**Background**
We run a delivery service to islands and farms where vans and ferries are slow. We need a battery-powered tandem-rotor cargo drone, which our own technicians will build, fly and repair.

**Goals**
- Carry 16 kg, in loads up to 1,000 × 400 × 300 mm, and stand over such a load on level ground.
- Supply a closed container for parcels up to 700 × 220 × 220 mm.
- Fly empty for 1.3 h at 15 m/s, on a mean 1,480 W.
- Hover for 20 minutes with 16 kg.
- Release the load on command within 1 s. It must come clear even if part of the release acts late.
- Let an operator outside the rotor discs start and cut the drive, independently of the flight computer.
- Let batteries be changed without tools.

**Constraints**
- 40 aircraft a year.
- €20,000 each for parts and labour, and €10,000 for all tooling.
- Under 30 kg with batteries and empty container, for two people to lift.
- The turning rotors must stay within a pad of 4.5 × 2.5 m.
- It must come apart into pieces that each fit a 1,200 × 800 mm pallet. Blades may come off.
- Our chargers serve 44.4 V batteries.
- Outdoor use in showers, from −20 to 35 °C.
- Rotors and blades must be good for 1,400 rpm.
- Our shop mills, turns, welds, routs, prints, and cuts and folds sheet. Nearby firms cast, forge, mould, extrude, laminate composites, form plastic, make circuit boards and coat metal.

The designer's answer:

## What 16 kg asks of two rotors

I budget 23.3 kg for the aircraft with batteries and empty box. With 16 kg aboard it weighs 39.3 kg, so each rotor lifts 193 N.

A 1.9 m disc covers 2.84 m². Its downwash is √(193 / (2 × 1.225 × 2.84)) = 5.3 m/s, and the two rotors need 2 × 193 × 5.3 = 2.0 kW at best. Taking the rotors at 65% and the drives at 80%, hovering draws 3.9 kW. The empty flight needs 1,480 W × 1.3 h = 1.92 kWh, which sets the battery: eight blocks of 22.2 V and 11 Ah, 1.95 kWh in all.

## Layout: the pallet sets the disc

| Choice | Taken | Rejected, and why |
|---|---|---|
| Discs | 1.9 m, masts 2.0 m apart, 0.1 m between discs | 2.2 m discs just fit the pad and save power, but the beam grows from 1,090 to 1,390 mm, too long for the pallet. Overlapping 2.4 m discs need a timing shaft through the beam |
| Drive | One motor per rotor, 6:1 belt | Direct drive needs six times the torque. Motor mass roughly follows torque, so 0.75 kg becomes about 4.5 kg, twice |
| Control | Swashplate on each rotor | Fixed-pitch rotors in line can tip the nose but cannot roll the aircraft |
| Beam | Four rails | An 80 × 1 tube bears the bending, but gives no spread of joints or seats for the release |
| Load | Two pairs of hooks, 895 mm apart | One central hook lets a long box swing and turn |

The aircraft is two like modules bolted to a middle beam.

## Belt, motor and mast

Laden rotors turn at 1,100 rpm. Each takes 193 × 5.3 / 0.65 = 1.57 kW, or 13.6 N·m; the drive is rated at 17 N·m and 25 at peak. Through 96 and 16 teeth the motor gives 2.3 N·m. At 200 rpm/V that is about 48 A, within a 120 A controller. A 750 mm belt sets the centres at 226 mm, and slots tension it. A one-way clutch rated at 50 N·m lets a rotor overrun a stopped motor.

The 15 mm mast runs in two bearings 80 mm apart. A thrust bearing at its foot takes the lift. At peak torque each side of the M4 cross bolt carries 25 / 0.015 = 1,670 N, or 133 MPa over its plain shank.

## A head that holds 4 kN and still flaps

At 1,400 rpm a blade pulls about 4 kN. A thrust bearing of 14 kN static rating takes this in each grip, and passes it to an M6 end bolt at 4,000 / 20.1 = 199 MPa. The bolt's grade, preload and fatigue over starts and stops have still to be settled.

A rigid hub would send each blade's bending into the mast, so every spindle flaps on an 8 mm pin 19 mm out. The pitch link's ball lies on that hinge line, so flapping leaves pitch alone. The fork floor stops the spindle at −6° and +14°. Drooped at flat pitch, the blade tip passes about 85 mm above the rails.

Three servos move each swashplate. I estimate a peak of 150 N per link, still to be tested. On a 20 mm horn that is 3 N·m, which the servos are rated for; they stall at 6 N·m. Servos rated at 2 N·m would fall a third short. If the tested peak is higher, stronger ones must replace these, and may be heavier.

## Beam, joints and legs

Ignoring module weight, the beam sees 193 × 0.553 = 107 N·m at the hooks. The rails lie 62 mm apart in height, so each lower rail pulls 860 N: 18 MPa in 16 × 1 tube. The upper rails are 35 × 1. Each module slides on two spigots, held by two M6 cross bolts and two M5 screws.

The legs put a load's top 350 mm above the floor. A 300 mm load clears the ground by 50 mm. The box clears it by 86 mm.

## Letting go

Each hook's seat lies square under its shaft, so the load has no lever to open it. One servo works each pair through a linkage that rests on a stop 4° past centre. A sensor confirms locking. Funnels above the box catch its hangers up to 9 mm aside and let the box tip 24° if one end opens late. A 1,000 mm load juts out past its hangers, and at 24° a hook's corner reaches about 11.3 mm toward it. The hangers therefore hold a load's top 13 mm below the hook seats; at 11 mm it would touch at about 21°.

The antenna hangs by the rear legs. A 300 mm high load's foot swings out 300 × sin 24° = 122 mm as it tips, and would strike an antenna on the end of the beam, 22 mm away.

## Stop, supply and wiring

Each module has two 44.4 V packs, an arming plug, a fuse and a contactor. A latching radio receiver drives the contactor without passing through a flight processor. It also sends the motor controller an idle pulse, which turns the rotor at 300 rpm until the flight board's command takes over. At hover pitch both rotors then lift 386 × (300 / 1,100)² = 29 N, so the aircraft stays down. The modules share no supply. A data bus runs inside an upper rail, with one locking plug at each module joint. Clips hold the supply leads beside the mast, and a cradle keeps plug forces off the power board.

Motors, controllers, servos, cells, bearings, belts, ball links and sensors are bought.

## Materials and processes for 40 a year

Moulded carbon blades need a closed mould for each hand, and carbon fairings take hours of lay-up each. The €10,000 must also pay for forming tools and extrusion dies, so I use routed wood and formed plastic.

| Pieces | Material | Process and what it asks |
|---|---|---|
| Blades | ash | routed; trailing edge 1.2 mm |
| Fairings | ASA | thermoformed in halves, windows routed |
| Hub, grips, pitch arms, swashplate rings, leg frame, beam frames | aluminium 7075-T6 | milled; rounded inner corners |
| Bulkhead, frame walls, cross bar, mast plate, lower block, motor mount, servo brackets, pulley, driver | aluminium 6061-T6 | milled |
| Mast, spindles | 42CrMo4 | turned, then cross-drilled; spindle tangs milled |
| Spigots, sleeves, mast collars, posts, rail fittings | aluminium 6061-T6 | turned |
| Side plates, root plates, hooks | aluminium 7075-T6 | cut flat, no bends |
| Deck, box hangers | aluminium 5052-H32 | laser-cut; deck lips bent at 1.5 mm radius |
| Rails, side tubes | aluminium 6061-T6 | sawn tube |
| Legs | aluminium 6063-T6 | extruded section, sawn to a mitre |
| Feet, caps, lid, hook carriers, seam strips, plug cradle, rangefinder bracket | PA12 | powder-printed; no tools, tough in cold |
| Pack cases | PC-ABS V0 | extruded to a constant profile, sawn to 458 mm |
| Box; its floor | card; plywood | cut, folded, glued, then painted on every face and cut edge; cut flat |
| Clutch carrier; hook shaft; blade bush | aluminium 7075-T6; stainless steel 303; brass | turned |
| Swashplate guide | acetal | milled; slides without grease |
| Circuit boards; cable baffle | FR4; foam | made outside; cut flat |

## Building and servicing

1. Bond the beam in a jig, with its hook units.
2. Build each chassis: cross bar, tubes, antenna (rear only), leg frame, deck, bulkhead, walls, boards, side plates.
3. Fit the motor, lay in the belt, and lower the mast unit with its servos.
4. Add swashplate, head, legs and sensors.
5. Join the modules to the beam, then fit fairings, packs, blades and caps.

Two thumb screws release a pack. One bolt removes a blade.

## Check against the brief

The model that follows has neither second drives nor more packs; both questions hold up its release.

| Target | Verdict |
|---|---|
| 16 kg | To be tested; drive torque has 25% in hand at hover, or about 10% if the empty aircraft weighs 27 kg; at 30 kg with second drives, one left alone must give 17.2 N·m, past its rating but within its peak, and whether it can keep that up through a landing is an open sum |
| Load size | Met: 50 mm above ground, 514 mm short of the antenna |
| Parcels | Met: opening 800 × 250 mm, 257 mm deep inside |
| 1.3 h empty, 1,480 W, 15 m/s | Missed in the cold, and in any weather once 3 kg of second drives bring the budget to 26.3 kg: even 1,480 W, still to be measured, uses 98% of fresh, warm packs and leaves no reserve. One more pack in each module adds 0.98 kWh, but 3.7 kg of cells bring that budget to 30 kg: would the buyer take shorter flights, or over 30 kg? |
| 20 min laden | To be tested, with cold packs too; 30 min calculated to empty packs, or 26 min if the empty aircraft weighs 27 kg, or 24 min at 30 kg with second drives |
| Release in 1 s | To be tested laden; 81° at 600°/s is 0.14 s unloaded |
| Late end comes clear | To be tested; 24° of tip allowed for the box and for a 1,000 mm load, which swings that far in √(2 × 0.42 / 15.5) = 0.23 s under hooks that stay still, and sooner as the lightened aircraft rises; how it comes clear of a hook later than that must be worked out before release |
| Independent start and stop | Met: a separate receiver and contactor in each module cut the drive, and the receiver's own pulse starts it at idle, with nothing needed from the flight board |
| Tool-free battery change | Met: two thumb screws and one hand plug for each pack |
| Under 30 kg | To be weighed: 26.3 kg on budget with 3 kg of second drives, but the chosen metal and ash may add 3.7 kg; second drives must then fit in under 3 kg |
| Pad | Met: 3.9 × 1.9 m |
| Pallet | Met: beam 1,090 mm long; module 844 × 604 mm with blades off |
| 44.4 V | Met: 2 × 22.2 V in series in each pack |
| −20 to 35 °C, showers | To be tested; waterproof paint seals the card box inside and out, sealant (not yet modelled) closes its end seams, the notches round its hangers and the last 10 mm at each end of the seam underneath, and coated nylon tape closes the rest of that seam and every slit round the flaps, as gummed paper would soften when wet; the power board lies outside the lid and needs a waterproof coating, which the model lacks |
| 1,400 rpm | To be spin-tested |
| Cost | Not costed: neither €20,000 each nor €10,000 for tooling is shown, and both need quotes before release; ash blades, formed fairings, printed parts and plain tube serve it, while the 3 N·m servos add to it, and second drives will |

These weak spots remain:
- With no shaft between the rotors, losing one drive loses the aircraft. Each rotor needs a second, separate drive and supply, so that either can land the laden aircraft. This is missed: how two motors turn one mast, and where the second motor, controller and supply go in under 3 kg, has still to be worked out.
- A lost stop link leaves the motors running in flight, and the aircraft must return or land by itself. On the ground a lost link stops the motors: each receiver drops its idle pulse until the next coded start, and the flight boards, which read that pulse, end their own command once landed. A flight board that hangs just then could keep its rotor turning. This stays open: a watchdog that drops the board's drive enable when it hangs is needed before release, and isn't in the model yet.
- The hooks do not latch alone; their servos must shut them.
- Beyond about 7° of swashplate tilt in hover, blades may touch their droop stops. This is an estimate to be tested. The flight boards hold tilt to 7° at first, and then to what tests clear in hover and at 15 m/s, empty and laden, which may cost roll control. If too little is left, the hub's fork floors must be cut lower.

design.py (build123d, millimetres) builds the pieces and their assembly, and ends with product, the parts list, where each made piece names the folder of its shop programs. Its other words: bodies: what moves as one, the first standing still; joins: how the copies of a body hold; joints: a tree, each at 0 in the pose drawn; stops: copies that meet at the end of a range; loops: pins that close a linkage; couples: gears, screws, belts and cables; cables: drawn only; order: each copy with the way it comes from, and how far; show: about six seconds of the product at work; carries: the load of its use; yearly: how many are made in a year; spec: the ratings, loads, sizes and flows of such a product; drives: what moves each axis; tools: tool points with their payload; balances: it walks, flies, swims or balances. Part 1 of 4:

FILE: design.py
"""Tandem-rotor electric cargo helicopter: two like rotor modules, bolted to a middle beam that carries the box."""
import math
from collections import defaultdict
from contextlib import contextmanager
from functools import cache

from build123d import *


# ================================================================ sizes
# In a module X runs outward from the mast and Z up from the deck's underside. The beam has the same Z.
MAST_X, ROTOR_R, DECK_Z, JOINT_X = 1000, 950, 400, 545
BLADE_AZIMUTH = {"front": 187, "rear": 304}      # of the first blade
HAND = {"front": -1, "rear": 1}                  # 1 turns anticlockwise, seen from above
PITCH = 6                                        # collective, as drawn; it is flown from -3 to 14; the swashplate can tilt 10, but is held to 7 until tests settle it
THIRDS, SIDES = (0, 120, 240), (1, -1)
CLEAR = {3: 3.4, 4: 4.5, 5: 5.5, 6: 6.6}         # clearance holes
THREAD = {3: 0.5, 4: 0.7, 5: 0.8, 6: 1, 12: 1}   # pitches; M12 is fine
LEAD_IN, PLAY, GLUE = 0.4, 0.04, 0.1             # chamfer, running fit, bond gap on a diameter
PRESS, HARD_PRESS = 0.02, 0.04                   # interferences
BOND = 0.03                                      # play in a seat that takes retaining compound

# Fairing: X, half width, bottom, widest line, top
POD = [(-335, 43, 40, 60, 88), (-284, 52, 10, 60, 121), (-216, 65, -20, 60, 154), (-148, 77, -45, 60, 179), (-70, 86, -59, 60, 193),
       (0, 89, -62, 60, 196), (60, 88, -62, 58, 193), (122, 85, -62, 54, 185), (192, 76, -59, 48, 163), (225, 67, -53, 44, 145),
       (259, 56, -43, 40, 121), (292, 41, -24, 37, 93), (316, 25, 0, 35, 66), (328, 11, 21, 35, 48), (331, 3, 31, 35, 39)]
BROW = [(150, 20, 120, 145, 170), (190, 30, 100, 132, 161), (225, 34, 80, 115, 150), (260, 32, 60, 94, 130), (285, 27, 45, 76, 110), (303, 21.5, 40, 65, 93)]
NECK = [(140, 126, 70), (168, 116, 69), (192, 97, 65), (212, 78, 60), (230, 58, 54)]      # Z, half length, half width
POD_WALL, POD_GAP, POD_FULL, POD_DRAFT = 1.2, 0.2, 2.4, 8      # fullness: 2 is an ellipse
SEAM_DRAFT = 0.05                                # the skin's slope where the halves meet
STRIP_W, STRIP_T, STRIP_Z, STRIP_SCREW_Y = 24, 1.6, (80, 224), 7      # strips under the top seam join the halves
STRIP_SPAN, STRIP_SCREWS = {"nose": (50, 288), "tail": (-326, -50)}, {"nose": (125, 240), "tail": (-125, -270)}
POD_POSTS = {"nose": (182, 29, 73), "tail": (-216, 119, 49)}      # X, Z, and Y of the seat
POD_CUT = [(-345, 69, 0), (56, 69, 5.2), (56, 12, 0), (99, 12, 5.2), (99, -75, 0), (-345, -75, 0)]      # clears packs and leg frame
POD_INLET, POD_INLET_AT, POD_INLET_DIP = (27, 17), (311, 0, 1), 37      # half axes, middle, and how far it looks down
POD_SCOOP = [(294, 85, 3.1), (310, 85, 3.1), (310, 96, 3.1), (294, 96, 3.1)]
POD_EYE, POD_EYE_L = 135, 36                     # the rangefinder's notch
DUCT = [(-172, 58, 138), (-82, 52, 160), (-80, 69, 126)]          # corners of the sunk air outlet's floor
DUCT_SPLAY = 32

# Blade: radius, leading and trailing edge from the pitch axis, thickness, bluntness
BLADE = [(76, 17, -17, 28, 1), (112, 17, -17, 28, 1), (165, 17, -31, 27, 1), (210, 18, -46, 14, 0.15), (255, 18, -52, 10, 0), (450, 18, -51, 9, 0),
         (700, 17, -48, 8, 0), (880, 16, -45, 7, 0), (920, 11, -46, 6, 0), (ROTOR_R - 1, -8, -48, 4, 0)]
BLADE_BOLT_R, ROOT_T, HEEL_X, HEEL_R, BUSH_D, BUSH_BORE = 96, 21, 79, 22, 10, 6.1      # a blade pulls 4 kN at 1,400 rpm
ROOT_PLATE_T, ROOT_RIVETS, RIVET_D = 1.5, (24, 42, 60), 4      # bonded and riveted plates take that pull out of the wood
TRAILING_T = 1.2                                 # a routed edge needs this much
WEIGHT_D, WEIGHT_L, WEIGHT_AT = 4, 350, (695, 11, 0.2)      # a tungsten rod in the nose puts flutter above 1,700 rpm
FOLD = (-110, 110)                               # about the blade bolt, to just short of the grip
HUB_Z = 258                                      # the blades' plane
CAP_R, CAP_RIM, CAP_RISE, CAP_WALL = 76, 17, 17, 1.6
CAP_NOTCH, CAP_FOOT, CAP_PEGS, CAP_PEG = 50, 4, 12, (4, 4)      # notches from that radius let the grips rise; pegs in the hub clock the cap

# Rotor head, in radii from the mast and heights from the blades' plane
HUB_ARM, HUB_FACE, HUB_TOP, HUB_LOW, HUB_BOSS, HUB_FOOT, HUB_BOLT = 14, 28, 9, -13, 13, -38, -28
HUB_CORE, HUB_FLOOR, FLAP = 8.5, -8, (-6, 14)    # each spindle flaps in a fork of the hub, whose floor stops it both ways
TAIL_FLOOR = -8.6                                # the floor is lower behind the pin, so that the upper stop lies past coning and full cyclic
FLAP_PIN, FLAP_BUSH, FLANGE_T = 8, (10, 7.5, 15), 1      # a bush's outside, length and flange
SPINDLE_D, TANG_W, TANG_H, TANG_TAIL, TANG_END, SPINDLE_TAP = 16, 12, 14, 7.5, 29.5, 17
INNER_BEARING, GRIP_THRUST, OUTER_BEARING = (12, 24, 6), (10, 24, 9), (9, 24, 7)      # 6901, 51100 (14 kN static) and 609
GRIP_IN, GRIP_WEB, FORK_FLOOR, GRIP_END = 31, 52, 70, 109
GRIP_D, FORK_D, FORK_FLAT, FORK_FLAT_X, ARM_SEAT, ARM_SEAT_END = 29, 36, 16.5, 84, 13.5, 54
ARM_T, ARM_BASE, ARM_SCREWS = 8, 4, (41, 49)
BLADE_BOLT_L, BLADE_SHANK = 44, 31               # the plain shank reaches through both tines' inner faces
LINK_R, LINK_PHASE = 38, 60                      # where the pitch links stand, ahead of their blades
BALL_D, BALL_HALF, EYE_D, EYE_W, EYE_SHANK = 9, 5, 13, 4, 19      # M3 swivel ball links
DRIVER_BEARING, KNEE_BEARING, SHIM = (4, 9, 4), (3, 7, 3), 0.5    # 684 and 683
KNEE_DROP, DRIVER_CRANK, DRIVER_LINK_T, DRIVER_TINE, DRIVER_EYE = 7, (17, 23), 6, 3.5, 12

# Swashplate and servos
SWASH_Z, SWASH_BEARING, SWIVEL = 188, (40, 52, 7), (20, 35, 16, 12, 29)      # 6808; bore, outside, widths and ball of a GE20C
SWASH_SEAT, UPPER_BALL, LOWER_BALL, SWASH_TOP, SWASH_BOTTOM = -2, 8.5, -7, 12, -11
SERVO_R, SERVO_Z, SERVO_AZIMUTHS, HORN, HORN_TIP, SERVO_TRAVEL = 46, 136, (90, 210, 330), 20, 3.4, 45
SERVO_L, SERVO_W, SERVO_H, SERVO_SHAFT, SERVO_FLANGE, SERVO_HOLES = 40, 20, 38, 10, 11, (48, 10)      # standard servo case
HORN_FACE, BRACKET_T, BRACKET_FEET = 6.5, 8, (2, 22)
GUIDE_X, GUIDE_T, GUIDE_W, GUIDE_FEET, GUIDE_SLOT, GUIDE_BALL = -57, 10, 18, 5, (150, 210), 8
PIN_D, PIN_L, PIN_IN = 4, 40, 25
SLEEVE_TOP, SLEEVE_BORE, SLEEVE_FLANGE, SLEEVE_FLANGE_T, SLEEVE_PILOT, SLEEVE_BOLTS = 213, 17, 46, 6, 2, 19.5

# Mast and drive
MAST_D, MAST_FOOT, MAST_TOP, SHOULDER_D, SHOULDER_H, MAST_BORE = 15, 11, 245, 19, 3, (10, 115)
MAST_BEARING, MAST_THRUST, CLUTCH = (15, 32, 9), (15, 28, 9), (20, 47, 14)      # 6002, 51102, CSK20PP
INNER_KEY, OUTER_KEY, KEY_ROOM = (6, 4, 7.5), (3, 3, 22), 0.1      # the clutch's keys: width, height, radius of the underside
LOWER_BEARING_Z, UPPER_BEARING_Z, BLOCK_Z, BLOCK_SCREWS = 23, 103, 14, 16
COLLAR_D, COLLAR_T, SENSOR_R, SENSOR_PITCH = 52, 5, 22, 0.5      # the sensors are M5 x 0.5
PULLEY_Z, PULLEY_W, PULLEY_TEETH, PINION_TEETH, BELT_PITCH, BELT_W, BELT_T = 71, 17, 96, 16, 5, 15, 1.7      # HTD 5M
GROOVE_R, GROOVE_DEEP, TIP_R, TIP_OFFSET = 1.6, 2.2, 0.48, 2.09      # HTD 5M groove, and the radii at its mouth
PULLEY_R, PINION_R = (teeth * BELT_PITCH / math.tau - 0.57 for teeth in (PULLEY_TEETH, PINION_TEETH))
CLUTCH_Z, CARRIER_D, CARRIER_H = 73, 26, 12
MOTOR_X, MOTOR_Z, MOTOR_D, MOTOR_L, MOTOR_PCD, MOTOR_SHAFT = 226, 58, 63, 58, 30, 8      # 226 suits a belt of 750
MOTOR_PILOT, MOUNT_T, MOUNT_SCREWS = 16, 8, 22
PINION_KEY, PINION_KEY_L = (3, 3, 2.2), 18       # width, height, radius of the underside

# Chassis
FRAME_Y, PLATE_T, PLATE_TOP, PLATE_END = 36, 2, 69, 260
WALL_X, WALL_T, WALL_TOP, WALL_BOLTS, WALL_SCREWS, MAST_PLATE_T = 84, 8, 108, 14, (10, 58), 6
BULK_X, BULK_T, BULK_BOSS, BULK_SCREWS = JOINT_X - MAST_X, 10, 12, (9, 34, 61)
SIDE_Y, SIDE_Z, TUBE_D, TUBE_WALL, SIDE_END = 115, -23, 16, 1, 97
DECK_T, DECK_Y, DECK_LIP, DECK_BEND, DECK_LEADS, GROMMET_D = 1, 106, 16, 1.5, (-305, -14), 12
DECK_LIPS = [(-440, -405), (-330, -312), (-226, -209), (-171, -91), (-77, 68)]
PACK_X, PACK_Y, PACK_L, PACK_W, PACK_H, PACK_WALL = -190, 72, 486, 62, 54, 1
PACK_R, PACK_CAP, PACK_PLUG, PACK_LEADS, PEG_D, CELL = 5, 14, 8, 15, 8, (212, 58, 50)
PACK_KEY, PACK_NOTCH = 6, 30                     # off-centre screws key a pack; its leads and plug slide out through a notch
LID_X, LID_L, LID_H, LID_SCREWS, LID_SCREW_Z = -385, 94, 35, 32, 62
LID_WALL, LID_SKIRT, BAFFLE_X, BAFFLE_T = 1.6, 1.2, -296, 5      # skirts and a foam baffle shut the flight board's bay
ESC_X, ESC_Z, ESC, ESC_HOLES = 132, 34, (72, 26, 46), (60, 34)
REGULATOR, CONTACTOR, CONTACTOR_AT, CONTACTOR_HOLES = (68, 24, 42), (44, 17, 30), (54, 50), 34
STOP_RECEIVER, STOP_AT = (24, 8, 16), (64, 20)
BOARD_Z, BOARD_T, BOARD_CORNER, BOARD_HOLE = 8, 1.6, 3, 3.2
FLIGHT_X, FLIGHT, FLIGHT_HOLES, GEL_D, GEL_H = -362, (100, 62), (92, 54), 8, 15
SOCKETS = {"power": (42, 0), "servo 1": (42, 16), "servo 2": (42, -16), "servo 3": (32, 25), "controller": (30, 7), "speed": (30, -7), "range": (-13.5, -25),
           "servo supply": (31, -25), "lamps": (10, -25), "radio": (-2, -25), "receiver": (-12, 25), "beam": (-42, 0)}      # on the flight board
BAFFLE_WAYS = {"servo 1": (16, 58, 3), "servo 2": (-16, 58, 3), "servo 3": (25, 58, 3), "controller": (7, 46, 3), "speed": (-7, 52, 2.5), "range": (-25, 52, 3),
               "power": (0, 38, 4), "servo supply": (-16, 43, 6)}      # Y, Z and diameter of each cable where it enters the bay
POWER_X, POWER, POWER_HOLES = -200, (180, 64), (170, 54)
POWER_OUT, POWER_SERVO, POWER_LEADS, PLUG_PITCH = (-80, 0), (-35, -24), {"red": (77, 17), "black": (78, 3)}, 11      # on the power board
PLUG_PIN, LEAD_PIN, FUSE_AT, FUSE_PITCH = 5.2, 4.6, (25, 21), 30      # its plated holes; a MIDI fuse
PLUG_XS, ARMING_X, PLUG = (-135, -165), -200, (11, 22, 50)        # under the deck; an XT90 socket and its plug are one block
ARMING, ARMING_PITCH = (13, 26, PLUG[2]), 14     # the arming loop is a size larger, so that it can't short a pack's socket
CRADLE_ARMS, CRADLE_ARM_W, CRADLE_TAB = (-210, -175, -146), 14, (10, 4)      # a cradle takes the plugs' push and pull off the board
CLIP_REACH, LEAD_YS, LEAD_Z, LEAD_CLIP_X = 10, (23, 15), 43, -24      # cable clips, and the motor's leads beside the mast
RANGE_CLIP, SERVO_CLIP = (28, 36), (-26, 38)     # X and Z on a side plate; X and Y under the mast plate
LAMP_X, LAMP_L, RADIO_X, RADIO = 20, 70, -365, (64, 44, 16)
LEG_X, LEG_FRAME_T, LEG_SPLAY, LEG_FROM, LEG_TO, LEG_MITRE = 80, 16, 30, 24, 408, 30      # along the leg, from the floor
LEG_T, LEG_WALL, LEG_NOSE, LEG_TAIL, STUB_W, STUB_L, LEG_SCREWS, FOOT_SCREW = 16, 1.2, 13, 40, 13.4, 50, (12, 38), 46
FOOT_Y, FOOT_L, FOOT_W, FOOT_H = 282, 84, 40, 10

# Beam, release and box
RAIL_Y, RAIL_Z, RAIL_D, LOW_Y, LOW_Z = 40, 55, 35, 85, -7
BEAM_FRAME_T, RIB_X, TIE_Y, SOCKET_Z = 6, 170, 56, 20
FITTING_L, FITTING_BORE, FITTING_TAPER, FITTING_SEAT = 30, 11, 15, (20, 2)      # a flanged fitting in each end of a lower rail takes its pull to the frame
SPIGOT_L, SPIGOT_PILOT, SPIGOT_FLOOR, RAIL_BOLT_X = 58, (20, 2), 6, 45
DOWEL_D, DOWEL_L, DOWEL_OUT, DOWEL_R = 3, 12, 3, 13      # a dowel clocks each spigot's cross hole
RAIL_PORT, RAIL_PORT_D = 125, 9                  # where a cable enters a rail from below
WHIP_X, WHIP_L = 20, 165                        # on the rear module's side tube, 514 clear of the longest load
HOOK_Y, HOOK_Z, HOOK_T, HOOK_SEAT, HOOK_SWING, HOOK_SHAFT = 57.8, 12, 6, 49, 60, 6
HOOK_WINDOW, HOOK_LUG, YOKE_X, OVER_CENTRE, RELEASE_TRAVEL = 8, (62, 72), (18, 28), 4, 81
HOOK_FLAG, SWITCH_GAP = 5, 0.4                   # from the link's pin to the edge that the lock switch senses; the gap is set by its thread
FUNNEL_MOUTH, FUNNEL_TOP, FUNNEL_Z = (20, 168), (2.6, 144), (-44, -24.5)      # catches a hanger 9 aside, centres it within 1, and lets it tip 24 degrees
BOX_L, BOX_W, BOX_H, BOX_TOP, BOX_T, BOX_FLANGE, BOX_SLIT = 900, 300, 264, -50, 1.5, 25, 1.5
BOX_DOORS, BOX_TAPE, END_TAPE_L = (800, 250), (880, 48, 0.2), 274      # it is packed through two taped flaps in its top
FLOOR, FLOOR_SLOT, FLOOR_PITCH, FLOOR_SLOTS = (848, 293, 4), (55, 250), 80, 10      # a plywood floor bears the load
HANGER_L, HANGER_T, HANGER_H, HANGER_FOOT, HANGER_WINDOW = 150, 2, 24, 42, 14      # tall enough for a load of 1,000 to tip as far as the box
HANGER_RIVETS, HANGER_RIVET_Z, WASHER_T = (-60, -20, 20, 60), -28, 0.8

# Worked out
UPPER_SEAT, CLUTCH_SEAT, PIN_SEAT, TANG_SEAT, DOWEL_SEAT = MAST_BEARING[1] - PRESS, CLUTCH[1] - HARD_PRESS, PIN_D - PRESS, FLAP_PIN - PRESS, DOWEL_D - PRESS
LOWER_SEAT, DRIVER_SEAT, KNEE_SEAT, SWASH_BORE, SWIVEL_SEAT = (size[1] + BOND for size in (MAST_BEARING, DRIVER_BEARING, KNEE_BEARING, SWASH_BEARING, SWIVEL))
GRIP_SEAT, EYE_SEAT, SWASH_BOSS = INNER_BEARING[1] + BOND, DRIVER_EYE + BOND, SWASH_BEARING[0] - BOND
THRUST_Z = MAST_FOOT + SHIM                      # the shim sets the mast's end play
THRUST_ROOM = MAST_THRUST[1] + 0.8               # the washer floats, and finds its own middle
PLATE_Z = WALL_TOP + MAST_PLATE_T                # top of the mast plate
BULK_BOLT_X = BULK_X + BULK_T + BULK_BOSS / 2
SERVO_LINK = SWASH_Z + LOWER_BALL - SERVO_Z
ARM_U, ARM_V = LINK_R * math.cos(math.radians(LINK_PHASE)), LINK_R * math.sin(math.radians(LINK_PHASE))
FLAP_R = ARM_U                                   # the pitch link's ball lies on the flap hinge, so flapping leaves the pitch alone
CHEEK = (TANG_W + GLUE) / 2 + FLANGE_T           # half the gap of a fork of the hub
THRUST_END = GRIP_WEB + GRIP_THRUST[2]
SPINDLE_END = THRUST_END + SHIM + OUTER_BEARING[2]
ROOT_STACK = ROOT_T + 2 * ROOT_PLATE_T           # as thick as the grip's bore is wide, so the tines stay whole
RIVET_HOLE = RIVET_D + 0.1
DRIVER_LINK = HUB_Z + HUB_BOLT - KNEE_DROP - SWASH_Z - UPPER_BALL
BRACKET_V = BALL_HALF + HORN_FACE + SERVO_FLANGE     # from a servo link to its servo's seat
HOOK_PIN = (HORN * math.sin(math.radians(HOOK_SWING / 2)), -HORN * math.cos(math.radians(HOOK_SWING / 2)))
RELEASE_X = HOOK_PIN[0] - HORN * math.cos(math.radians(OVER_CENTRE)) - math.sqrt(SERVO_LINK ** 2 - (HORN * math.sin(math.radians(OVER_CENTRE))) ** 2)
RELEASE_Y = HOOK_Y - HOOK_T / 2 - BALL_HALF      # the release link's plane
PACK_END = (PACK_L - PACK_CAP) / 2               # pegs and thumb screws, from a pack's middle
PLUGS = [*[(x, PLUG, PLUG_PITCH) for x in PLUG_XS], (ARMING_X, ARMING, ARMING_PITCH)]      # X, body and pitch of each
FLIGHT_Z = DECK_T + GEL_H                        # the flight board's underside
HOOK_X = BOX_L / 2 - BOX_T - HANGER_T / 2        # each hanger lies inside an end of the box
HANGER_GRIP = HANGER_T + BOX_T + WASHER_T
FITTING_X = JOINT_X - FITTING_SEAT[1]            # where a rail fitting's flange bears
LOW_L = 2 * (JOINT_X - BEAM_FRAME_T) - 0.5       # a lower rail ends just short of both end frames

# ================================================================ drawing helpers
UP = (Align.CENTER, Align.CENTER, Align.MIN)
DOWN = (Align.CENTER, Align.CENTER, Align.MAX)
OUTWARD = (Align.MIN, Align.CENTER, Align.MIN)
X, Y, Z = Vector(1, 0, 0), Vector(0, 1, 0), Vector(0, 0, 1)


def polar(r, angle):
    return r * math.cos(math.radians(angle)), r * math.sin(math.radians(angle))


def facing(at, normal):
    """A place whose Z is the outward normal of a face."""
    return Plane(at, z_dir=normal).location


def outline(corners):
    """A face inside corners (x, y, radius)."""
    points, runs = [Vector(x, y) for x, y, _ in corners], []
    for k, (p, (_, _, r)) in enumerate(zip(points, corners)):
        back, on = (points[k - 1] - p).normalized(), (points[(k + 1) % len(points)] - p).normalized()
        half = math.radians(back.get_angle(on)) / 2
        runs.append([p + back * (r / math.tan(half)), p + (back + on).normalized() * (r / math.sin(half) - r), p + on * (r / math.tan(half))] if r else [p])
    return joined(runs)


def wrap(circles):
    """A face inside a band that is led anticlockwise round circles (x, y, radius); it passes behind those of negative radius."""
    normals = []
    for (x0, y0, r0), (x1, y1, r1) in zip(circles, circles[1:] + circles[:1]):
        normals.append(math.atan2(y1 - y0, x1 - x0) - math.acos((r0 - r1) / math.hypot(x1 - x0, y1 - y0)))
    runs = []
    for k, (x, y, r) in enumerate(circles):
        sweep = math.copysign((math.copysign(1, r) * (normals[k] - normals[k - 1])) % math.tau, r)
        runs.append([Vector(x + r * math.cos(a), y + r * math.sin(a)) for a in (normals[k - 1] + sweep * s for s in ((0, 0.5, 1) if r else (0,)))])
    return joined(runs)


def joined(runs):
    edges = [Edge.make_three_point_arc(*run) for run in runs if len(run) == 3]
    edges += [Edge.make_line(a[-1], b[0]) for a, b in zip(runs, runs[1:] + runs[:1]) if (a[-1] - b[0]).length > 1e-6]
    face = Face(Wire(edges))
    return face if face.normal_at().Z > 0 else -face


def mirrored(half):
    """Corners or circles of an outline's +x half, and then those of its mirror image."""
    return half + [(-x, y, r) for x, y, r in half[::-1] if x]


def spun(profile):
    """The solid that a profile of (radius, z) sweeps about Z."""
    return Solid.revolve(Face(Wire.make_polygon([(r, 0, z) for r, z in profile])), 360, Axis.Z)


def bore(d, depth, lead=0.0):
    """Cuts a flat-bottomed hole into the face at each present location."""
    mouth = [(d / 2 + lead, 0), (d / 2, -lead)] if lead else [(d / 2, 0)]
    add(spun([(0, 0), *mouth, (d / 2, -depth), (0, -depth)]), mode=Mode.SUBTRACT)


def drilled(d, depth):
    """Cuts a blind hole that ends in the drill's point, at each present location."""
    add(spun([(0, 0), (d / 2, 0), (d / 2, -depth), (0, -depth - 0.3 * d)]), mode=Mode.SUBTRACT)


def tapped(d, depth):
    """Cuts a blind tapped hole, with its deeper core hole, at each present location."""
    core, floor = (d - THREAD[d]) / 2, depth + 3 * THREAD[d]
    add(spun([(0, 0), (d / 2, 0), (d / 2, -depth), (core, -depth), (core, -floor), (0, -floor - 0.6 * core)]), mode=Mode.SUBTRACT)


def grid(pitches, x=0.0, y=0.0):
    return [(x + i * pitches[0] / 2, y + k * pitches[1] / 2) for i in SIDES for k in SIDES]


def tube(d, wall, length):
    with BuildPart() as part:
        with BuildSketch():
            Circle(d / 2)
            Circle(d / 2 - wall, mode=Mode.SUBTRACT)
        extrude(amount=length)
    return part.part


# ================================================================ fairing
def smooth_rows(rows, count):
    """Rows at even steps, on curves that pass through the given ones and never overshoot them."""
    steps = [math.hypot(b[0] - a[0], max(abs(v - u) for u, v in zip(a[1:], b[1:]))) for a, b in zip(rows, rows[1:])]
    rates = [[(v - u) / h for u, v in zip(a, b)] for a, b, h in zip(rows, rows[1:], steps)]
    slopes = [rates[0], *([2 * p * q / (p + q) if p * q > 0 else 0 for p, q in zip(a, b)] for a, b in zip(rates, rates[1:])), rates[-1]]
    out = []
    for i in range(count):
        s, k = i * sum(steps) / (count - 1), 0
        while k < len(steps) - 1 and s > steps[k]:
            s, k = s - steps[k], k + 1
        t, h = s / steps[k], steps[k]
        out.append([(1 + 2 * t) * (1 - t) ** 2 * a + t * (1 - t) ** 2 * h * p + t * t * (3 - 2 * t) * b + t * t * (t - 1) * h * q
                    for a, b, p, q in zip(rows[k], rows[k + 1], slopes[k], slopes[k + 1])])
    return out


def pod_loft(rows, count, inset, skirt):
    """The +Y half of a streamlined body, inset from its skin and open at the tail; it runs on past the middle plane by skirt."""
    rows, grid = smooth_rows(rows, count), []
    for x, half, bottom, widest, top in rows:
        turns = [math.radians(a) for a in range(-90, 91, 15)]
        reach = [(abs(math.cos(t)) ** POD_FULL + abs(math.sin(t)) ** POD_FULL) ** (-1 / POD_FULL) for t in turns]
        grid.append([Vector(x, half * r * math.cos(t), widest + (top - widest if t > 0 else widest - bottom) * r * math.sin(t)) for t, r in zip(turns, reach)])
    sections = []
    for i, row in enumerate(grid):
        before, after, points = grid[max(i - 1, 0)], grid[min(i + 1, count - 1)], []
        for k, p in enumerate(row):
            across = row[k + 1] - row[k - 1] if 0 < k < len(row) - 1 else Vector(0, 1 if k == 0 else -1, 0)
            normal = (after[k] - before[k]).cross(across).normalized() * -1
            along = after[k] - before[k]
            points.append(p - normal * inset - along * (inset * (1 - normal.X) / along.X))
        ends = [Vector(p.X, -skirt, p.Z + s * SEAM_DRAFT * skirt) for p, s in ((points[0], -1), (points[-1], 1))]
        arc = Edge.make_spline(points, [Vector(0, 1, SEAM_DRAFT), Vector(0, -1, SEAM_DRAFT)], parameters=[k * rows[i][1] / 3 for k in range(len(points))], scale=False)
        sections.append(Wire([arc, Edge.make_line(points[-1], ends[1]), Edge.make_line(ends[1], ends[0]), Edge.make_line(ends[0], points[0])]))
    return Solid.make_loft(sections)


@cache
def pod_body(inset, skirt):
    """Half the pod as one solid: body, brow and neck, less the air outlet and the screws' dimples."""
    brow_end = Plane((BROW[-1][0] - 1.5, 0, 0), z_dir=(*polar(1, POD_DRAFT), 0)).offset(-inset)
    floor = Face(Wire.make_polygon(DUCT))
    floor = floor if floor.normal_at().Y > 0 else -floor
    wall = inset * math.tan(math.radians(45 - DUCT_SPLAY / 2))
    rims = [floor.outer_wire().offset_2d(out, Kind.INTERSECTION) if out else floor.outer_wire() for out in (wall, wall + 20 * math.tan(math.radians(DUCT_SPLAY)))]
    duct = Solid.make_loft([rim.translate(floor.normal_at() * (up - inset)) for rim, up in zip(rims, (0, 20))], ruled=True)
    with BuildPart() as pod:
        add(pod_loft(BROW, 8, inset, skirt + 1))
        split(bisect_by=brow_end, keep=Keep.BOTTOM)
        add(pod_loft(POD, 30, inset, skirt + 2))
        for z, long, wide in NECK:
            with BuildSketch(Plane.XY.offset(z + inset * (z == NECK[-1][0])).rotated((0, 0, -90))):
                Ellipse(wide - inset * (1 + 0.4 * (z == NECK[-1][0])), long - inset * (1.4 + 1.2 * (z == NECK[-1][0])))
        loft()
        add(duct, mode=Mode.SUBTRACT)
        for x, z, y in POD_POSTS.values():
            with Locations(Plane((x, y + POD_WALL - inset, z), z_dir=(0, 1, 0))):
                Cone(7 + 0.6 * inset, 21 + 0.6 * inset, 25, align=UP, mode=Mode.SUBTRACT)
        with Locations((0, -skirt, 50)):
            Box(800, 200, 500, align=(Align.CENTER, Align.MAX, Align.CENTER), mode=Mode.SUBTRACT)
    return pod.part


def pod_windows():
    """What is routed out of a formed half, seen from the side."""
    with BuildSketch() as windows:
        add([outline(corners) for corners in (POD_CUT, POD_SCOOP)])
        with Locations((POD_EYE, -65)):
            RectangleRounded(POD_EYE_L, 14, 5.2)
        with Locations((DUCT[1][0] - 5, (DUCT[1][2] + DUCT[2][2]) / 2)):
            SlotOverall(22, 6.4, rotation=93)
        with Locations(*[(x, z) for x, z, _ in POD_POSTS.values()]):
            Circle(2.5)
    return windows.sketch


@cache
def make_fairing_left():
    with BuildPart() as half:
        add(pod_body(0, -POD_GAP))
        add(pod_body(POD_WALL, 3), mode=Mode.SUBTRACT)
        extrude(Plane.XZ * pod_windows(), 120, both=True, mode=Mode.SUBTRACT)
        with BuildSketch(Pos(POD_INLET_AT) * Rot(0, 90 + POD_INLET_DIP, 0)):
            Ellipse(*POD_INLET)
        extrude(amount=10, both=True, mode=Mode.SUBTRACT)
    return half.part


@cache
def seam_screws(which):
    """Places on the right half's skin, with Z outward."""
    hits = [max(pod_body(0, -POD_GAP).find_intersection_points(Axis((x, STRIP_SCREW_Y, 0), Z)), key=lambda hit: hit[0].Z) for x in STRIP_SCREWS[which]]
    return [facing((p.X, -p.Y, p.Z), (n.X, -n.Y, n.Z)) for p, n in hits]


@cache
def make_fairing_right():
    with BuildPart() as half:
        add(mirror(make_fairing_left(), Plane.XZ, mode=Mode.PRIVATE))
        with Locations(*[at * Pos(0, 0, 1) for which in STRIP_SCREWS for at in seam_screws(which)]):
            bore(CLEAR[3], POD_WALL + 2)
    return half.part


def seam_strip(which):
    """Bonded into the left half; the right half is screwed to it"""
    (start, end), (low, top) = STRIP_SPAN[which], STRIP_Z
    with BuildPart() as strip:
        add(pod_body(POD_WALL + GLUE, 0))
        with Locations((start, 0, low)):
            Box(end - start, STRIP_W, top - low, align=OUTWARD, mode=Mode.INTERSECT)
        add(pod_body(POD_WALL + GLUE + STRIP_T, 3), mode=Mode.SUBTRACT)
        mirror(about=Plane.XZ)
        with Locations(*seam_screws(which)):
            with Locations((0, 0, -POD_WALL - STRIP_T / 2)):
                Cylinder(3.5, 8.5, align=DOWN)
            bore(2.3, 12)
    return strip.part


@cache
def make_nose_strip():
    return seam_strip("nose")


@cache
def make_tail_strip():
    return seam_strip("tail")


# ================================================================ blades and hub cap
def aerofoil(r, lead, trail, thick, blunt):
    """A symmetric four-digit section across the blade at radius r; blunt turns it into the root's full oval."""
    shares = [(1 - math.cos(2.8 * k / 12)) / (1 - math.cos(2.8)) for k in range(13)]
    foil = [5 * (0.2969 * s ** 0.5 - 0.126 * s - 0.3516 * s ** 2 + 0.2843 * s ** 3 - 0.1036 * s ** 4) for s in shares]
    oval = [max(1 - abs(2 * s - 1) ** 3, 0) ** 0.45 / 2 for s in shares]
    half = [thick * (f + blunt * (o - f)) + s ** 6 * TRAILING_T / 2 for f, o, s in zip(foil, oval, shares)]
    upper = [Vector(r, lead + (trail - lead) * s, h) for s, h in zip(shares, half)]
    points = [*upper[::-1], *(Vector(p.X, p.Y, -p.Z) for p in upper[1:])]
    return Wire([Edge.make_spline(points, parameters=list(range(len(points)))), Edge.make_line(points[-1], points[0])])


@cache
def blade_loft():
    return Solid.make_loft([aerofoil(*row) for row in smooth_rows(BLADE, 48)])


@cache
def weight_groove():
    """Round-bottomed, from the upper face."""
    wide = WEIGHT_D + GLUE
    with BuildPart() as groove:
        with BuildSketch(Pos(WEIGHT_AT)):
            SlotCenterToCenter(WEIGHT_L, wide)
        extrude(amount=ROOT_T / 2)
        with BuildSketch(Pos(WEIGHT_AT)) as half:
            SlotCenterToCenter(WEIGHT_L, wide)
            split(bisect_by=Plane.XZ)
        revolve(half.sketch, Axis(WEIGHT_AT, X), 180)
    return groove.part


@cache
def make_rear_blade():
    """Along +X from the mast, leading edge toward +Y."""
    with BuildPart() as blade:
        add(blade_loft())
        with BuildSketch():
            with Locations((HEEL_X + HEEL_R, 0)):
                Circle(HEEL_R)
                Rectangle(ROTOR_R, 8 * HEEL_R, align=(Align.MIN, Align.CENTER))
        extrude(amount=ROOT_T / 2, both=True, mode=Mode.INTERSECT)
        with Locations((BLADE_BOLT_R, 0, 0)):
            Hole(BUSH_D / 2)
            with Locations(*[(x, 0) for x in ROOT_RIVETS]):
                Hole(RIVET_HOLE / 2)
        add(weight_groove(), mode=Mode.SUBTRACT)
    return blade.part


@cache
def make_front_blade():
    return mirror(make_rear_blade(), Plane.XZ)


@cache
def nose_weight():
    return Solid.make_cylinder(WEIGHT_D / 2, WEIGHT_L, Plane.YZ.offset(-WEIGHT_L / 2))


@cache
def groove_filler(hand):
    """Epoxy over the nose weight, flush with the blade"""
    with BuildPart() as filler:
        with BuildSketch(Pos(WEIGHT_AT) * Pos(0, 0, 1)):
            SlotCenterToCenter(WEIGHT_L, WEIGHT_D + GLUE)
        extrude(amount=ROOT_T / 2)
        add(blade_loft(), mode=Mode.INTERSECT)
        add(Pos(WEIGHT_AT) * nose_weight(), mode=Mode.SUBTRACT)
    return filler.part if hand > 0 else mirror(filler.part, Plane.XZ)


@cache
def make_blade_bush():
    return tube(BUSH_D - GLUE, (BUSH_D - GLUE - BUSH_BORE) / 2, ROOT_STACK)


def root_plate_face():
    with BuildSketch() as face:
        add(wrap([(-3, 0, 12.5), (ROOT_RIVETS[-1] + 1, 0, 8)]))
        Circle(BUSH_D / 2, mode=Mode.SUBTRACT)
        with Locations(*[(x, 0) for x in ROOT_RIVETS]):
            Circle(RIVET_HOLE / 2, mode=Mode.SUBTRACT)
    return face.sketch


@cache
def make_root_plate():
    """Origin on the blade bolt."""
    with BuildPart() as plate:
        extrude(root_plate_face(), ROOT_PLATE_T)
    return plate.part


CAP_PEG_SPOTS = [polar(CAP_PEGS, a + 60) for a in THIRDS]


@cache
def make_hub_cap():
    """Origin in the blades' plane."""
    top, seat = CAP_RIM + CAP_RISE, HUB_TOP + CAP_FOOT
    with BuildPart() as cap:
        with BuildSketch(Plane.XZ):
            with BuildLine():
                TangentArc((0, top), (CAP_R, CAP_RIM + CAP_WALL), tangent=(1, 0))
                Polyline((CAP_R, CAP_RIM + CAP_WALL), (CAP_R, CAP_RIM), (CAP_R - 1, CAP_RIM))
                ThreePointArc((CAP_R - 1, CAP_RIM), (45, top - 7.2), (17, top - 2.6))
                Polyline((17, top - 2.6), (9, top - 7), (9, seat), (CAP_PEGS + 3, seat), (CAP_PEGS + 3, HUB_TOP), (0, HUB_TOP), (0, top))
            make_face()
        revolve(axis=Axis.Z)
        with BuildSketch():
            with PolarLocations(CAP_NOTCH + FORK_D / 2, 3):
                RectangleRounded(FORK_D, FORK_D + 2, 12)
        extrude(amount=top, mode=Mode.SUBTRACT)
        with Locations(*[(x, y, HUB_TOP) for x, y in CAP_PEG_SPOTS]):
            Cylinder(CAP_PEG[0] / 2 - 0.15, CAP_PEG[1] - 1, align=DOWN)
        with Locations((0, 0, top)):
            CounterBoreHole(CLEAR[5] / 2, 6, top - seat)
    return cap.part


# ================================================================ rotor head
@cache
def make_hub():
    """Origin in the blades' plane, the first fork along +X."""
    valley = HUB_ARM / math.sin(math.radians(60))
    with BuildPart() as hub:
        with BuildSketch(Plane.XY.offset(HUB_LOW)):
            with PolarLocations(HUB_FACE / 2, 3):
                RectangleRounded(HUB_FACE, 2 * HUB_ARM, 2)
            fillet(vertices().filter_by(lambda v: abs(math.hypot(v.X, v.Y) - valley) < 0.01), 5.5)
        extrude(amount=HUB_TOP - HUB_LOW)
        with BuildSketch(Plane.XY.offset(HUB_LOW)):
            RectangleRounded(2 * HUB_BOSS, 2 * HUB_BOSS, 8)
        extrude(amount=HUB_FOOT - HUB_LOW)
        with BuildSketch(Plane.XY.offset(HUB_FLOOR)):
            with PolarLocations(HUB_CORE + HUB_FACE / 2, 3):
                RectangleRounded(HUB_FACE, 2 * CHEEK, 3.2)
        extrude(amount=HUB_TOP - HUB_FLOOR, mode=Mode.SUBTRACT)
        with BuildSketch(Plane.XY.offset(TAIL_FLOOR)):
            with PolarLocations((HUB_CORE + FLAP_R) / 2, 3):
                RectangleRounded(FLAP_R - HUB_CORE, 2 * CHEEK, 3.2)
        extrude(amount=HUB_FLOOR - TAIL_FLOOR, mode=Mode.SUBTRACT)
        with Locations(*[Rot(0, 0, a) * facing((FLAP_R, HUB_ARM, 0), Y) for a in THIRDS]):
            bore(FLAP_BUSH[0], 2 * HUB_ARM)
        with Locations((0, 0, HUB_TOP)):
            tapped(5, 10)
            with Locations(*CAP_PEG_SPOTS):
                bore(*CAP_PEG)
        with Locations(facing((0, 0, HUB_FOOT), -Z)):
            bore(MAST_D, MAST_TOP + 1 - HUB_Z - HUB_FOOT, LEAD_IN)
        with Locations(facing((0, HUB_BOSS, HUB_BOLT), Y)):
            bore(4.1, 2 * HUB_BOSS)
    return hub.part


def spindle_profile():
    """Along Z, which is the radius from the mast: the body, and a journal for each of the grip's bearings."""
    body, inner, thrust, outer = (d / 2 for d in (SPINDLE_D, INNER_BEARING[0], GRIP_THRUST[0], OUTER_BEARING[0]))
    tail, step = FLAP_R - TANG_TAIL, GRIP_IN + INNER_BEARING[2] + 2
    return [(body, tail), (body, GRIP_IN - 0.5), (body - 0.5, GRIP_IN), (inner, GRIP_IN), (inner, step), (thrust, step + 4), (thrust, THRUST_END - 0.8),
            (outer, THRUST_END - 0.3), (outer, SPINDLE_END - 0.3), (outer - 0.3, SPINDLE_END)]


@cache
def make_spindle():
    """The flap pin lies along X."""
    profile = spindle_profile()
    with BuildPart() as spindle:
        add(spun([(0, profile[0][1]), *profile, (0, SPINDLE_END)]))
        with BuildSketch():
            Circle(SPINDLE_D)
            Rectangle(TANG_W, TANG_H, mode=Mode.SUBTRACT)
        extrude(amount=TANG_END, mode=Mode.SUBTRACT)
        with Locations(facing((TANG_W / 2, 0, FLAP_R), X)):
            bore(TANG_SEAT, TANG_W)
        with Locations((0, 0, SPINDLE_END)):
            tapped(6, SPINDLE_TAP)
    return spindle.part


def grip_profiles():
    """Outside and bore along Z, which is the radius from the mast; the thrust bearing floats in an undercut."""
    seat, web, through = GRIP_SEAT / 2, GRIP_IN + INNER_BEARING[2], INNER_BEARING[0] / 2 + 0.5
    outside = [(GRIP_D / 2 - 0.5, GRIP_IN), (GRIP_D / 2, GRIP_IN + 0.5), (GRIP_D / 2, ARM_SEAT_END + 2), (FORK_D / 2, FORK_FLOOR - 4),
               (FORK_D / 2, GRIP_END - 8), (FORK_D / 2 - 3, GRIP_END)]
    inside = [(seat + LEAD_IN, GRIP_IN), (seat, GRIP_IN + LEAD_IN), (seat, web), (seat - 2, web), (seat - 2, web + 1), (through, web + 1), (through, GRIP_WEB),
              (seat + 0.3, GRIP_WEB), (seat + 0.3, THRUST_END), (seat, THRUST_END), (seat, GRIP_END)]
    return outside, inside


@cache
def make_grip():
    """The pitch axis is Z, the blade bolt lies along Y and the arm's seat looks toward +X."""
    outside, inside = grip_profiles()
    with BuildPart() as grip:
        add(spun(outside + inside[::-1]))
        with Locations((0, 0, FORK_FLOOR)):
            Box(2 * FORK_D, ROOT_STACK + GLUE, GRIP_END, align=UP, mode=Mode.SUBTRACT)
        with Locations(*[(0, s * (FORK_FLAT + 2), FORK_FLAT_X) for s in SIDES]):
            Box(FORK_D, 4, GRIP_END, align=UP, mode=Mode.SUBTRACT)
        with Locations((ARM_SEAT + 2, 0, ARM_SEAT_END)):
            Box(4, GRIP_D, ARM_SEAT_END, align=DOWN, mode=Mode.SUBTRACT)
        with Locations(facing((0, FORK_FLAT, BLADE_BOLT_R), Y)):
            bore(BUSH_BORE, FORK_D)
        with Locations(*[facing((ARM_SEAT, 0, u), X) for u in ARM_SCREWS]):
            bore(3, ARM_SEAT)
    return grip.part


@cache
def make_pitch_arm():
    """X is the radius from the mast, Y points to the leading edge; it is cranked round the hub's fork."""
    face, back, end = ARM_V - BALL_HALF, ARM_SEAT + ARM_BASE, ARM_SEAT_END - 1
    with BuildPart() as arm:
        with BuildSketch():
            add(outline([(end, ARM_SEAT, 0), (end, back, 1), (ARM_SCREWS[0] - 5, back, 3.2), (GRIP_IN + 1, face, 5), (ARM_U - 4.5, face, 1.5),
                         (ARM_U - 4.5, face - 7, 1.5), (HUB_FACE + 0.5, face - 7, 3.2), (GRIP_IN + 0.5, ARM_SEAT, 1)]))
        extrude(amount=ARM_T / 2, both=True)
        with Locations(*[facing((u, back, 0), Y) for u in ARM_SCREWS]):
            bore(CLEAR[3], ARM_BASE)
        with Locations(facing((ARM_U, face, 0), Y)):
            bore(3, 8)
    return arm.part


@cache
def make_driver_arm():
    """Origin on the hub's cross bolt; X runs to the knee."""
    reach, near, knee = math.hypot(LINK_R, KNEE_DROP), HUB_BOSS + SHIM, KNEE_BEARING[2]
    far = near + 2 * DRIVER_BEARING[2]
    with BuildPart() as arm:
        with BuildSketch(Plane.XZ.offset(knee)):
            add(wrap([(0, 0, 6.5), (reach, 0, 5.2)]))
        extrude(amount=-knee - far)
        with Locations((DRIVER_CRANK[0], near, 0)):      # cranked round the hub's boss
            Box(2 * reach, far, 2 * far, align=(Align.MAX, Align.MAX, Align.CENTER), mode=Mode.SUBTRACT)
        with Locations((DRIVER_CRANK[1], knee, 0)):
            Box(reach, far, 2 * far, align=(Align.MIN, Align.MIN, Align.CENTER), mode=Mode.SUBTRACT)
        with Locations(facing((0, far, 0), Y)):
            bore(DRIVER_SEAT, far)
        with Locations(facing((reach, knee, 0), Y)):
            bore(KNEE_SEAT, 2 * knee)
    return arm.part


@cache
def make_driver_link():
    """Origin in the ball, whose axis is Z; the fork is at +Y."""
    gap = KNEE_BEARING[2] + SHIM
    wide, top = gap + DRIVER_TINE, DRIVER_LINK + 3.5
    with BuildPart() as link:
        with BuildSketch():
            add(outline([(0, -2, 0), (4, -2, 0), (4, 13, 3), (wide, 17, 3), (wide, top, 1), (gap, top, 0), (gap, DRIVER_LINK - 9, 2.2), (-gap, DRIVER_LINK - 9, 2.2),
                         (-gap, top, 0), (-wide, top, 1), (-wide, 17, 3), (-4, 13, 3), (-4, -2, 0)]))
            Circle(DRIVER_EYE / 2 + 2)
            fillet(vertices().filter_by(lambda v: abs(abs(v.X) - 4) < 0.01 and 0 < v.Y < 9), 2.5)
        extrude(amount=DRIVER_LINK_T / 2, both=True)
        with Locations((0, 0, DRIVER_LINK_T / 2)):
            bore(EYE_SEAT, DRIVER_LINK_T, LEAD_IN)
        with Locations(facing((wide, DRIVER_LINK, 0), X)):
            bore(3.1, wide)
        with Locations(facing((-wide, DRIVER_LINK, 0), -X)):
            bore(3, wide)
    return link.part


# ================================================================ swashplate
@cache
def make_swash_inner():
    """The ring that stands still; origin in the middle of its spherical bearing."""
    face, half = SERVO_R - BALL_HALF, SWIVEL[3] / 2
    with BuildPart() as ring:
        with BuildSketch(Plane.XY.offset(SWASH_BOTTOM)):
            Circle(23)
            with Locations(*[Rot(0, 0, a) * Pos(face / 2, 0) for a in SERVO_AZIMUTHS]):
                RectangleRounded(face, 9, 1.5)
            add(outline([(-20, 4.5, 0), (-36, 4.5, 1.5), (-36, -4.5, 1.5), (-20, -4.5, 0)]))
            add(outline([(0, 0, 0), (-29, 0, 0), (*polar(29, SERVO_AZIMUTHS[1]), 0)]))
            fillet(vertices().filter_by(lambda v: 22.9 < math.hypot(v.X, v.Y) < 29), 2.2)
        extrude(amount=2 * (LOWER_BALL - SWASH_BOTTOM))
        add(spun([(0, LOWER_BALL), (22, LOWER_BALL), (22, SWASH_SEAT), (SWASH_BOSS / 2, SWASH_SEAT), (SWASH_BOSS / 2, half - LEAD_IN),
                  (SWASH_BOSS / 2 - LEAD_IN, half), (0, half)]))
        with Locations((0, 0, half)):
            bore(SWIVEL_SEAT, SWIVEL[3], LEAD_IN)
            bore(SWIVEL[1] - 3, half - SWASH_BOTTOM)
        with Locations(*[Rot(0, 0, a) * facing((face, 0, LOWER_BALL), X) for a in SERVO_AZIMUTHS]):
            tapped(3, 8)
        with Locations(facing((-36, 0, LOWER_BALL), -X)):
            bore(PIN_SEAT, 36 - SWIVEL[1] / 2 + 2)
    return ring.part


OUTER_LUGS = (0, *(LINK_PHASE + a for a in THIRDS))      # the driver's, then the pitch links'


@cache
def make_swash_outer():
    """The ring that turns with the head."""
    face = LINK_R - BALL_HALF
    with BuildPart() as ring:
        with BuildSketch(Plane.XY.offset(SWASH_SEAT)):
            Circle(29)
            with Locations(*[Rot(0, 0, a) * Pos(face / 2, 0) for a in OUTER_LUGS]):
                RectangleRounded(face, 8, 0.8)
            fillet(vertices().filter_by(lambda v: abs(math.hypot(v.X, v.Y) - 29) < 0.01), 3.2)
        extrude(amount=SWASH_TOP - SWASH_SEAT)
        with Locations(facing((0, 0, SWASH_SEAT), -Z)):
            bore(SWASH_BORE, SWASH_BEARING[2], LEAD_IN)
            bore(SWASH_BEARING[1] - 4, SWASH_TOP - SWASH_SEAT)
        with Locations(*[Rot(0, 0, a) * facing((face, 0, UPPER_BALL), X) for a in OUTER_LUGS]):
            bore(3, 12)
    return ring.part


@cache
def make_swash_guide():
    """Stands on the mast plate; a ball on the pin runs in its channel, and keeps the inner ring from turning."""
    low, top = (z - PLATE_Z for z in GUIDE_SLOT)
    half = PIN_D / 2 + 0.6
    with BuildPart() as guide:
        with BuildSketch(Plane.YZ):
            add(outline(mirrored([(GUIDE_W / 2, 0, 0), (GUIDE_W / 2, 16, 10), (7, top, 0), (half, top, 0), (half, low, half - 0.05)])))
        extrude(amount=GUIDE_T / 2, both=True)
        with Locations((0, 0, top)):
            bore(GUIDE_BALL + 0.1, top - low)
        with Locations(*[facing((0, s * GUIDE_FEET, 0), -Z) for s in SIDES]):
            tapped(3, 8)
    return guide.part


def sleeve_profiles():
    r, flange, top = (SWIVEL[0] - PLAY) / 2, SLEEVE_FLANGE / 2, SLEEVE_TOP - PLATE_Z
    pilot = (UPPER_SEAT - PLAY) / 2
    outside = [(pilot - LEAD_IN, -SLEEVE_PILOT), (pilot, LEAD_IN - SLEEVE_PILOT), (pilot, 0), (flange, 0), (flange, SLEEVE_FLANGE_T), (r + 1, SLEEVE_FLANGE_T),
               (r, SLEEVE_FLANGE_T + 1), (r, top - 0.6), (r - 0.6, top)]
    return outside, [(13.5, -SLEEVE_PILOT), (13.5, 2), (SLEEVE_BORE / 2, 2), (SLEEVE_BORE / 2, top)]


SLEEVE_HOLES = [polar(SLEEVE_BOLTS, a - 25) for a in SERVO_AZIMUTHS]


@cache
def make_guide_sleeve():
    """Holds the upper bearing down, and carries the swashplate clear of the turning mast."""
    outside, inside = sleeve_profiles()
    with BuildPart() as sleeve:
        add(spun(outside + inside[::-1]))
        with Locations(*[(x, y, SLEEVE_FLANGE_T) for x, y in SLEEVE_HOLES]):
            bore(CLEAR[3], SLEEVE_FLANGE_T)
    return sleeve.part


SERVO_SCREWS = grid(SERVO_HOLES, SERVO_L / 2 - SERVO_SHAFT)


@cache
def make_servo_bracket():
    """In the servo's axes, from the seat of its flange."""
    left, right, foot = -SERVO_SHAFT - 0.3, SERVO_L - SERVO_SHAFT + 0.3, PLATE_Z - SERVO_Z
    floor = -SERVO_W / 2 - 2.4
    with BuildPart() as bracket:
        with BuildSketch():
            add(outline([(left - 7.5, SERVO_W / 2 - 1, 2), (left - 7.5, floor, 4), (left + 4, foot, 2), (right - 2, foot, 2), (right + 7.5, floor, 4),
                         (right + 7.5, SERVO_W / 2 - 1, 2), (right, SERVO_W / 2 - 1, 0), (right, floor, 2.2), (left, floor, 2.2), (left, SERVO_W / 2 - 1, 0)]))
        extrude(amount=-BRACKET_T)
        with Locations(*SERVO_SCREWS):
            bore(3, BRACKET_T)
        with Locations(*[facing((x, foot, -BRACKET_T / 2), -Y) for x in BRACKET_FEET]):
            bore(3, floor - foot)
    return bracket.part


# ================================================================ mast and drive
def mast_profile():
    r, seat = MAST_D / 2, UPPER_BEARING_Z + MAST_BEARING[2]
    return [(r - 0.6, MAST_FOOT), (r, MAST_FOOT + 0.6), (r, seat), (SHOULDER_D / 2, seat), (SHOULDER_D / 2, seat + SHOULDER_H - 1), (r, seat + SHOULDER_H + 1),
            (r, MAST_TOP - 0.6), (r - 0.6, MAST_TOP)]


CARRIER_BOLT_Z = CLUTCH_Z + CLUTCH[2] + CARRIER_H / 2


@cache
def make_mast():
    with BuildPart() as mast:
        add(spun([(0, MAST_FOOT), *mast_profile(), (0, MAST_TOP)]))
        with Locations(facing((0, 0, MAST_FOOT), -Z)):
            tapped(6, 13)
        with Locations((0, 0, MAST_TOP)):
            drilled(*MAST_BORE)
        with Locations(*[facing((0, MAST_D, z), Y) for z in (CARRIER_BOLT_Z, HUB_Z + HUB_BOLT)]):
            bore(4.1, 2 * MAST_D)
    return mast.part


def collar_profile():
    return [(COLLAR_D / 2, -COLLAR_T), (COLLAR_D / 2, -0.5), (11, -0.5), (11, 0)]

@cache
def make_mast_collar():
    """Takes the lift from the mast's foot to the thrust bearing, and carries the speed sensor's magnets."""
    with BuildPart() as collar:
        add(spun([(CLEAR[6] / 2, -COLLAR_T), *collar_profile(), (CLEAR[6] / 2, 0)]))
        with Locations((SENSOR_R, 0, 0), (-SENSOR_R, 0, 0)):
            bore(4.1, COLLAR_T)
    return collar.part


def carrier_profile():
    r, seat = (CLUTCH[0] - BOND) / 2, CLUTCH[2]
    return [(r - LEAD_IN, 0), (r, LEAD_IN), (r, seat), (CARRIER_D / 2, seat), (CARRIER_D / 2, seat + CARRIER_H), (SHOULDER_D / 2, seat + CARRIER_H), (SHOULDER_D / 2, UPPER_BEARING_Z - CLUTCH_Z)]


@cache
def make_clutch_carrier():
    top, r = UPPER_BEARING_Z - CLUTCH_Z, MAST_D / 2
    with BuildPart() as carrier:
        add(spun([(r, 0), *carrier_profile(), (r + LEAD_IN, top), (r, top - LEAD_IN)]))
        with Locations(*[(0, s * (CARRIER_D / 2 + 1), CLUTCH[2] + 1) for s in SIDES]):
            Box(CARRIER_D, 4, CARRIER_H, align=UP, mode=Mode.SUBTRACT)
        with Locations(facing((0, CARRIER_D, CARRIER_BOLT_Z - CLUTCH_Z), Y)):
            bore(4.1, 2 * CARRIER_D)
        Box(CLUTCH[0], INNER_KEY[0], CLUTCH[2], align=OUTWARD, mode=Mode.SUBTRACT)      # the key lies on the mast
    return carrier.part


def keyway_top(key):
    return key[2] + key[1] + KEY_ROOM


def toothed(r, teeth):
    """A pulley's outline: each groove is round, and flares through two tip radii."""
    tip = math.degrees(math.asin(TIP_OFFSET / (r - TIP_R)))
    space = ((r - TIP_R, -tip, TIP_R), (r - GROOVE_DEEP + GROOVE_R, 0, -GROOVE_R), (r - TIP_R, tip, TIP_R))
    return wrap([(*polar(reach, 360 * k / teeth + aside), radius) for k in range(teeth) for reach, aside, radius in space])


@cache
def make_main_pulley():
    hub, rim, web = CLUTCH[1] / 2 + 5, PULLEY_R - 4.5, 3
    with BuildPart() as pulley:
        with BuildSketch():
            add(toothed(PULLEY_R, PULLEY_TEETH))
            with PolarLocations((hub + rim) / 2, 6):
                Circle((rim - hub) / 2 - 2, mode=Mode.SUBTRACT)
        extrude(amount=PULLEY_W)
        add(spun([(hub, web), (rim, web), (rim, PULLEY_W), (hub, PULLEY_W)]), mode=Mode.SUBTRACT)
        with Locations((0, 0, PULLEY_W)):
            bore(CLUTCH_SEAT, PULLEY_Z + PULLEY_W - CLUTCH_Z, LEAD_IN)
            bore(CLUTCH[1] - 5, PULLEY_W)
        Box(keyway_top(OUTER_KEY), OUTER_KEY[0], PULLEY_W, align=OUTWARD, mode=Mode.SUBTRACT)
    return pulley.part


BRACKET_HOLES = [(Rot(0, 0, a) * Pos(SERVO_R - HORN + x, BRACKET_V + BRACKET_T / 2)).position for a in SERVO_AZIMUTHS for x in BRACKET_FEET]


@cache
def make_mast_plate():
    """Upper bearing block; origin in its top face."""
    end, seat = WALL_X + WALL_T / 2 + 1, PLATE_Z - UPPER_BEARING_Z
    with BuildPart() as plate:
        with BuildSketch():
            half = [(end, 20, 4), (62, 20, 20), (10, 27, 12), (-18, 55, 6), (-35, 55, 6), (-44, 20, 10), (-end, 20, 4)]
            add(outline(half + [(x, -y, r) for x, y, r in half[::-1]]))
            with Locations((69, 0), (-71, 0), (-38, 0)):
                SlotOverall(24, 13, rotation=90, mode=Mode.SUBTRACT)
        extrude(amount=-MAST_PLATE_T)
        Cylinder(23, seat + 2.5, align=DOWN)
        bore(UPPER_SEAT, seat, LEAD_IN)
        bore(MAST_BEARING[1] - 5, seat + 2.5)
        with Locations(*grid((2 * WALL_X, 2 * WALL_BOLTS))):
            bore(CLEAR[4], MAST_PLATE_T)
        with Locations(*BRACKET_HOLES, *[(GUIDE_X, s * GUIDE_FEET) for s in SIDES]):
            bore(CLEAR[3], MAST_PLATE_T)
        with Locations(*SLEEVE_HOLES):
            bore(3, seat + 2.5)
    return plate.part


BLOCK_H = LOWER_BEARING_Z + MAST_BEARING[2] - BLOCK_Z


@cache
def make_lower_block():
    with BuildPart() as block:
        with BuildSketch():
            half = [(21, FRAME_Y, 1), (11, FRAME_Y, 1), (11, 21, 5), (-11, 21, 5), (-11, FRAME_Y, 1), (-21, FRAME_Y, 1), (-21, 12, 8), (-28, 5, 4)]
            add(outline(half + [(x, -y, r) for x, y, r in half[::-1]]))
        extrude(amount=BLOCK_H)
        with Locations((0, 0, BLOCK_H)):
            bore(LOWER_SEAT, MAST_BEARING[2], LEAD_IN)
            bore(MAST_BEARING[1] - 9, BLOCK_H)
            with Locations((-SENSOR_R, 0)):
                bore(5, BLOCK_H)
        with Locations(facing((0, 0, 0), -Z)):
            bore(THRUST_ROOM, THRUST_Z + MAST_THRUST[2] - BLOCK_Z, LEAD_IN)
        with Locations(*[facing((x, y, BLOCK_H / 2), Y * y) for x, y in grid((2 * BLOCK_SCREWS, 2 * FRAME_Y))]):
            tapped(4, 10)
    return block.part


MOTOR_HOLES = [polar(MOTOR_PCD / 2, 45 + 90 * k) for k in range(4)]


@cache
def make_motor_mount():
    with BuildPart() as mount:
        with BuildSketch():
            half = mirrored([(19, 6, 6), (27, 16, 8), (27, FRAME_Y, 1), (17, FRAME_Y, 1), (17, 19, 6)])
            add(outline(half + [(x, -y, r) for x, y, r in half[::-1]]))
        extrude(amount=MOUNT_T)
        with Locations(facing((0, 0, 0), -Z)):
            bore(MOTOR_PILOT, MOUNT_T, LEAD_IN)
            with Locations(*MOTOR_HOLES):
                bore(CLEAR[4], MOUNT_T)
        with Locations(*[facing((x, y, MOUNT_T / 2), Y * y) for x, y in grid((2 * MOUNT_SCREWS, 2 * FRAME_Y))]):
            tapped(4, 10)
    return mount.part


# ================================================================ chassis
PLATE_SCREWS = [*[(BULK_BOLT_X, z) for z in BULK_SCREWS], *[(s * WALL_X, z) for s in SIDES for z in WALL_SCREWS],
                *[(s * BLOCK_SCREWS, BLOCK_Z + BLOCK_H / 2) for s in SIDES]]
MOUNT_SLOTS = [(MOTOR_X + s * MOUNT_SCREWS, MOTOR_Z + MOUNT_T / 2) for s in SIDES]
CONTACTOR_SCREWS = [(CONTACTOR_AT[0] + s * CONTACTOR_HOLES / 2, CONTACTOR_AT[1]) for s in SIDES]
POST_D, POST_END = 10, 7
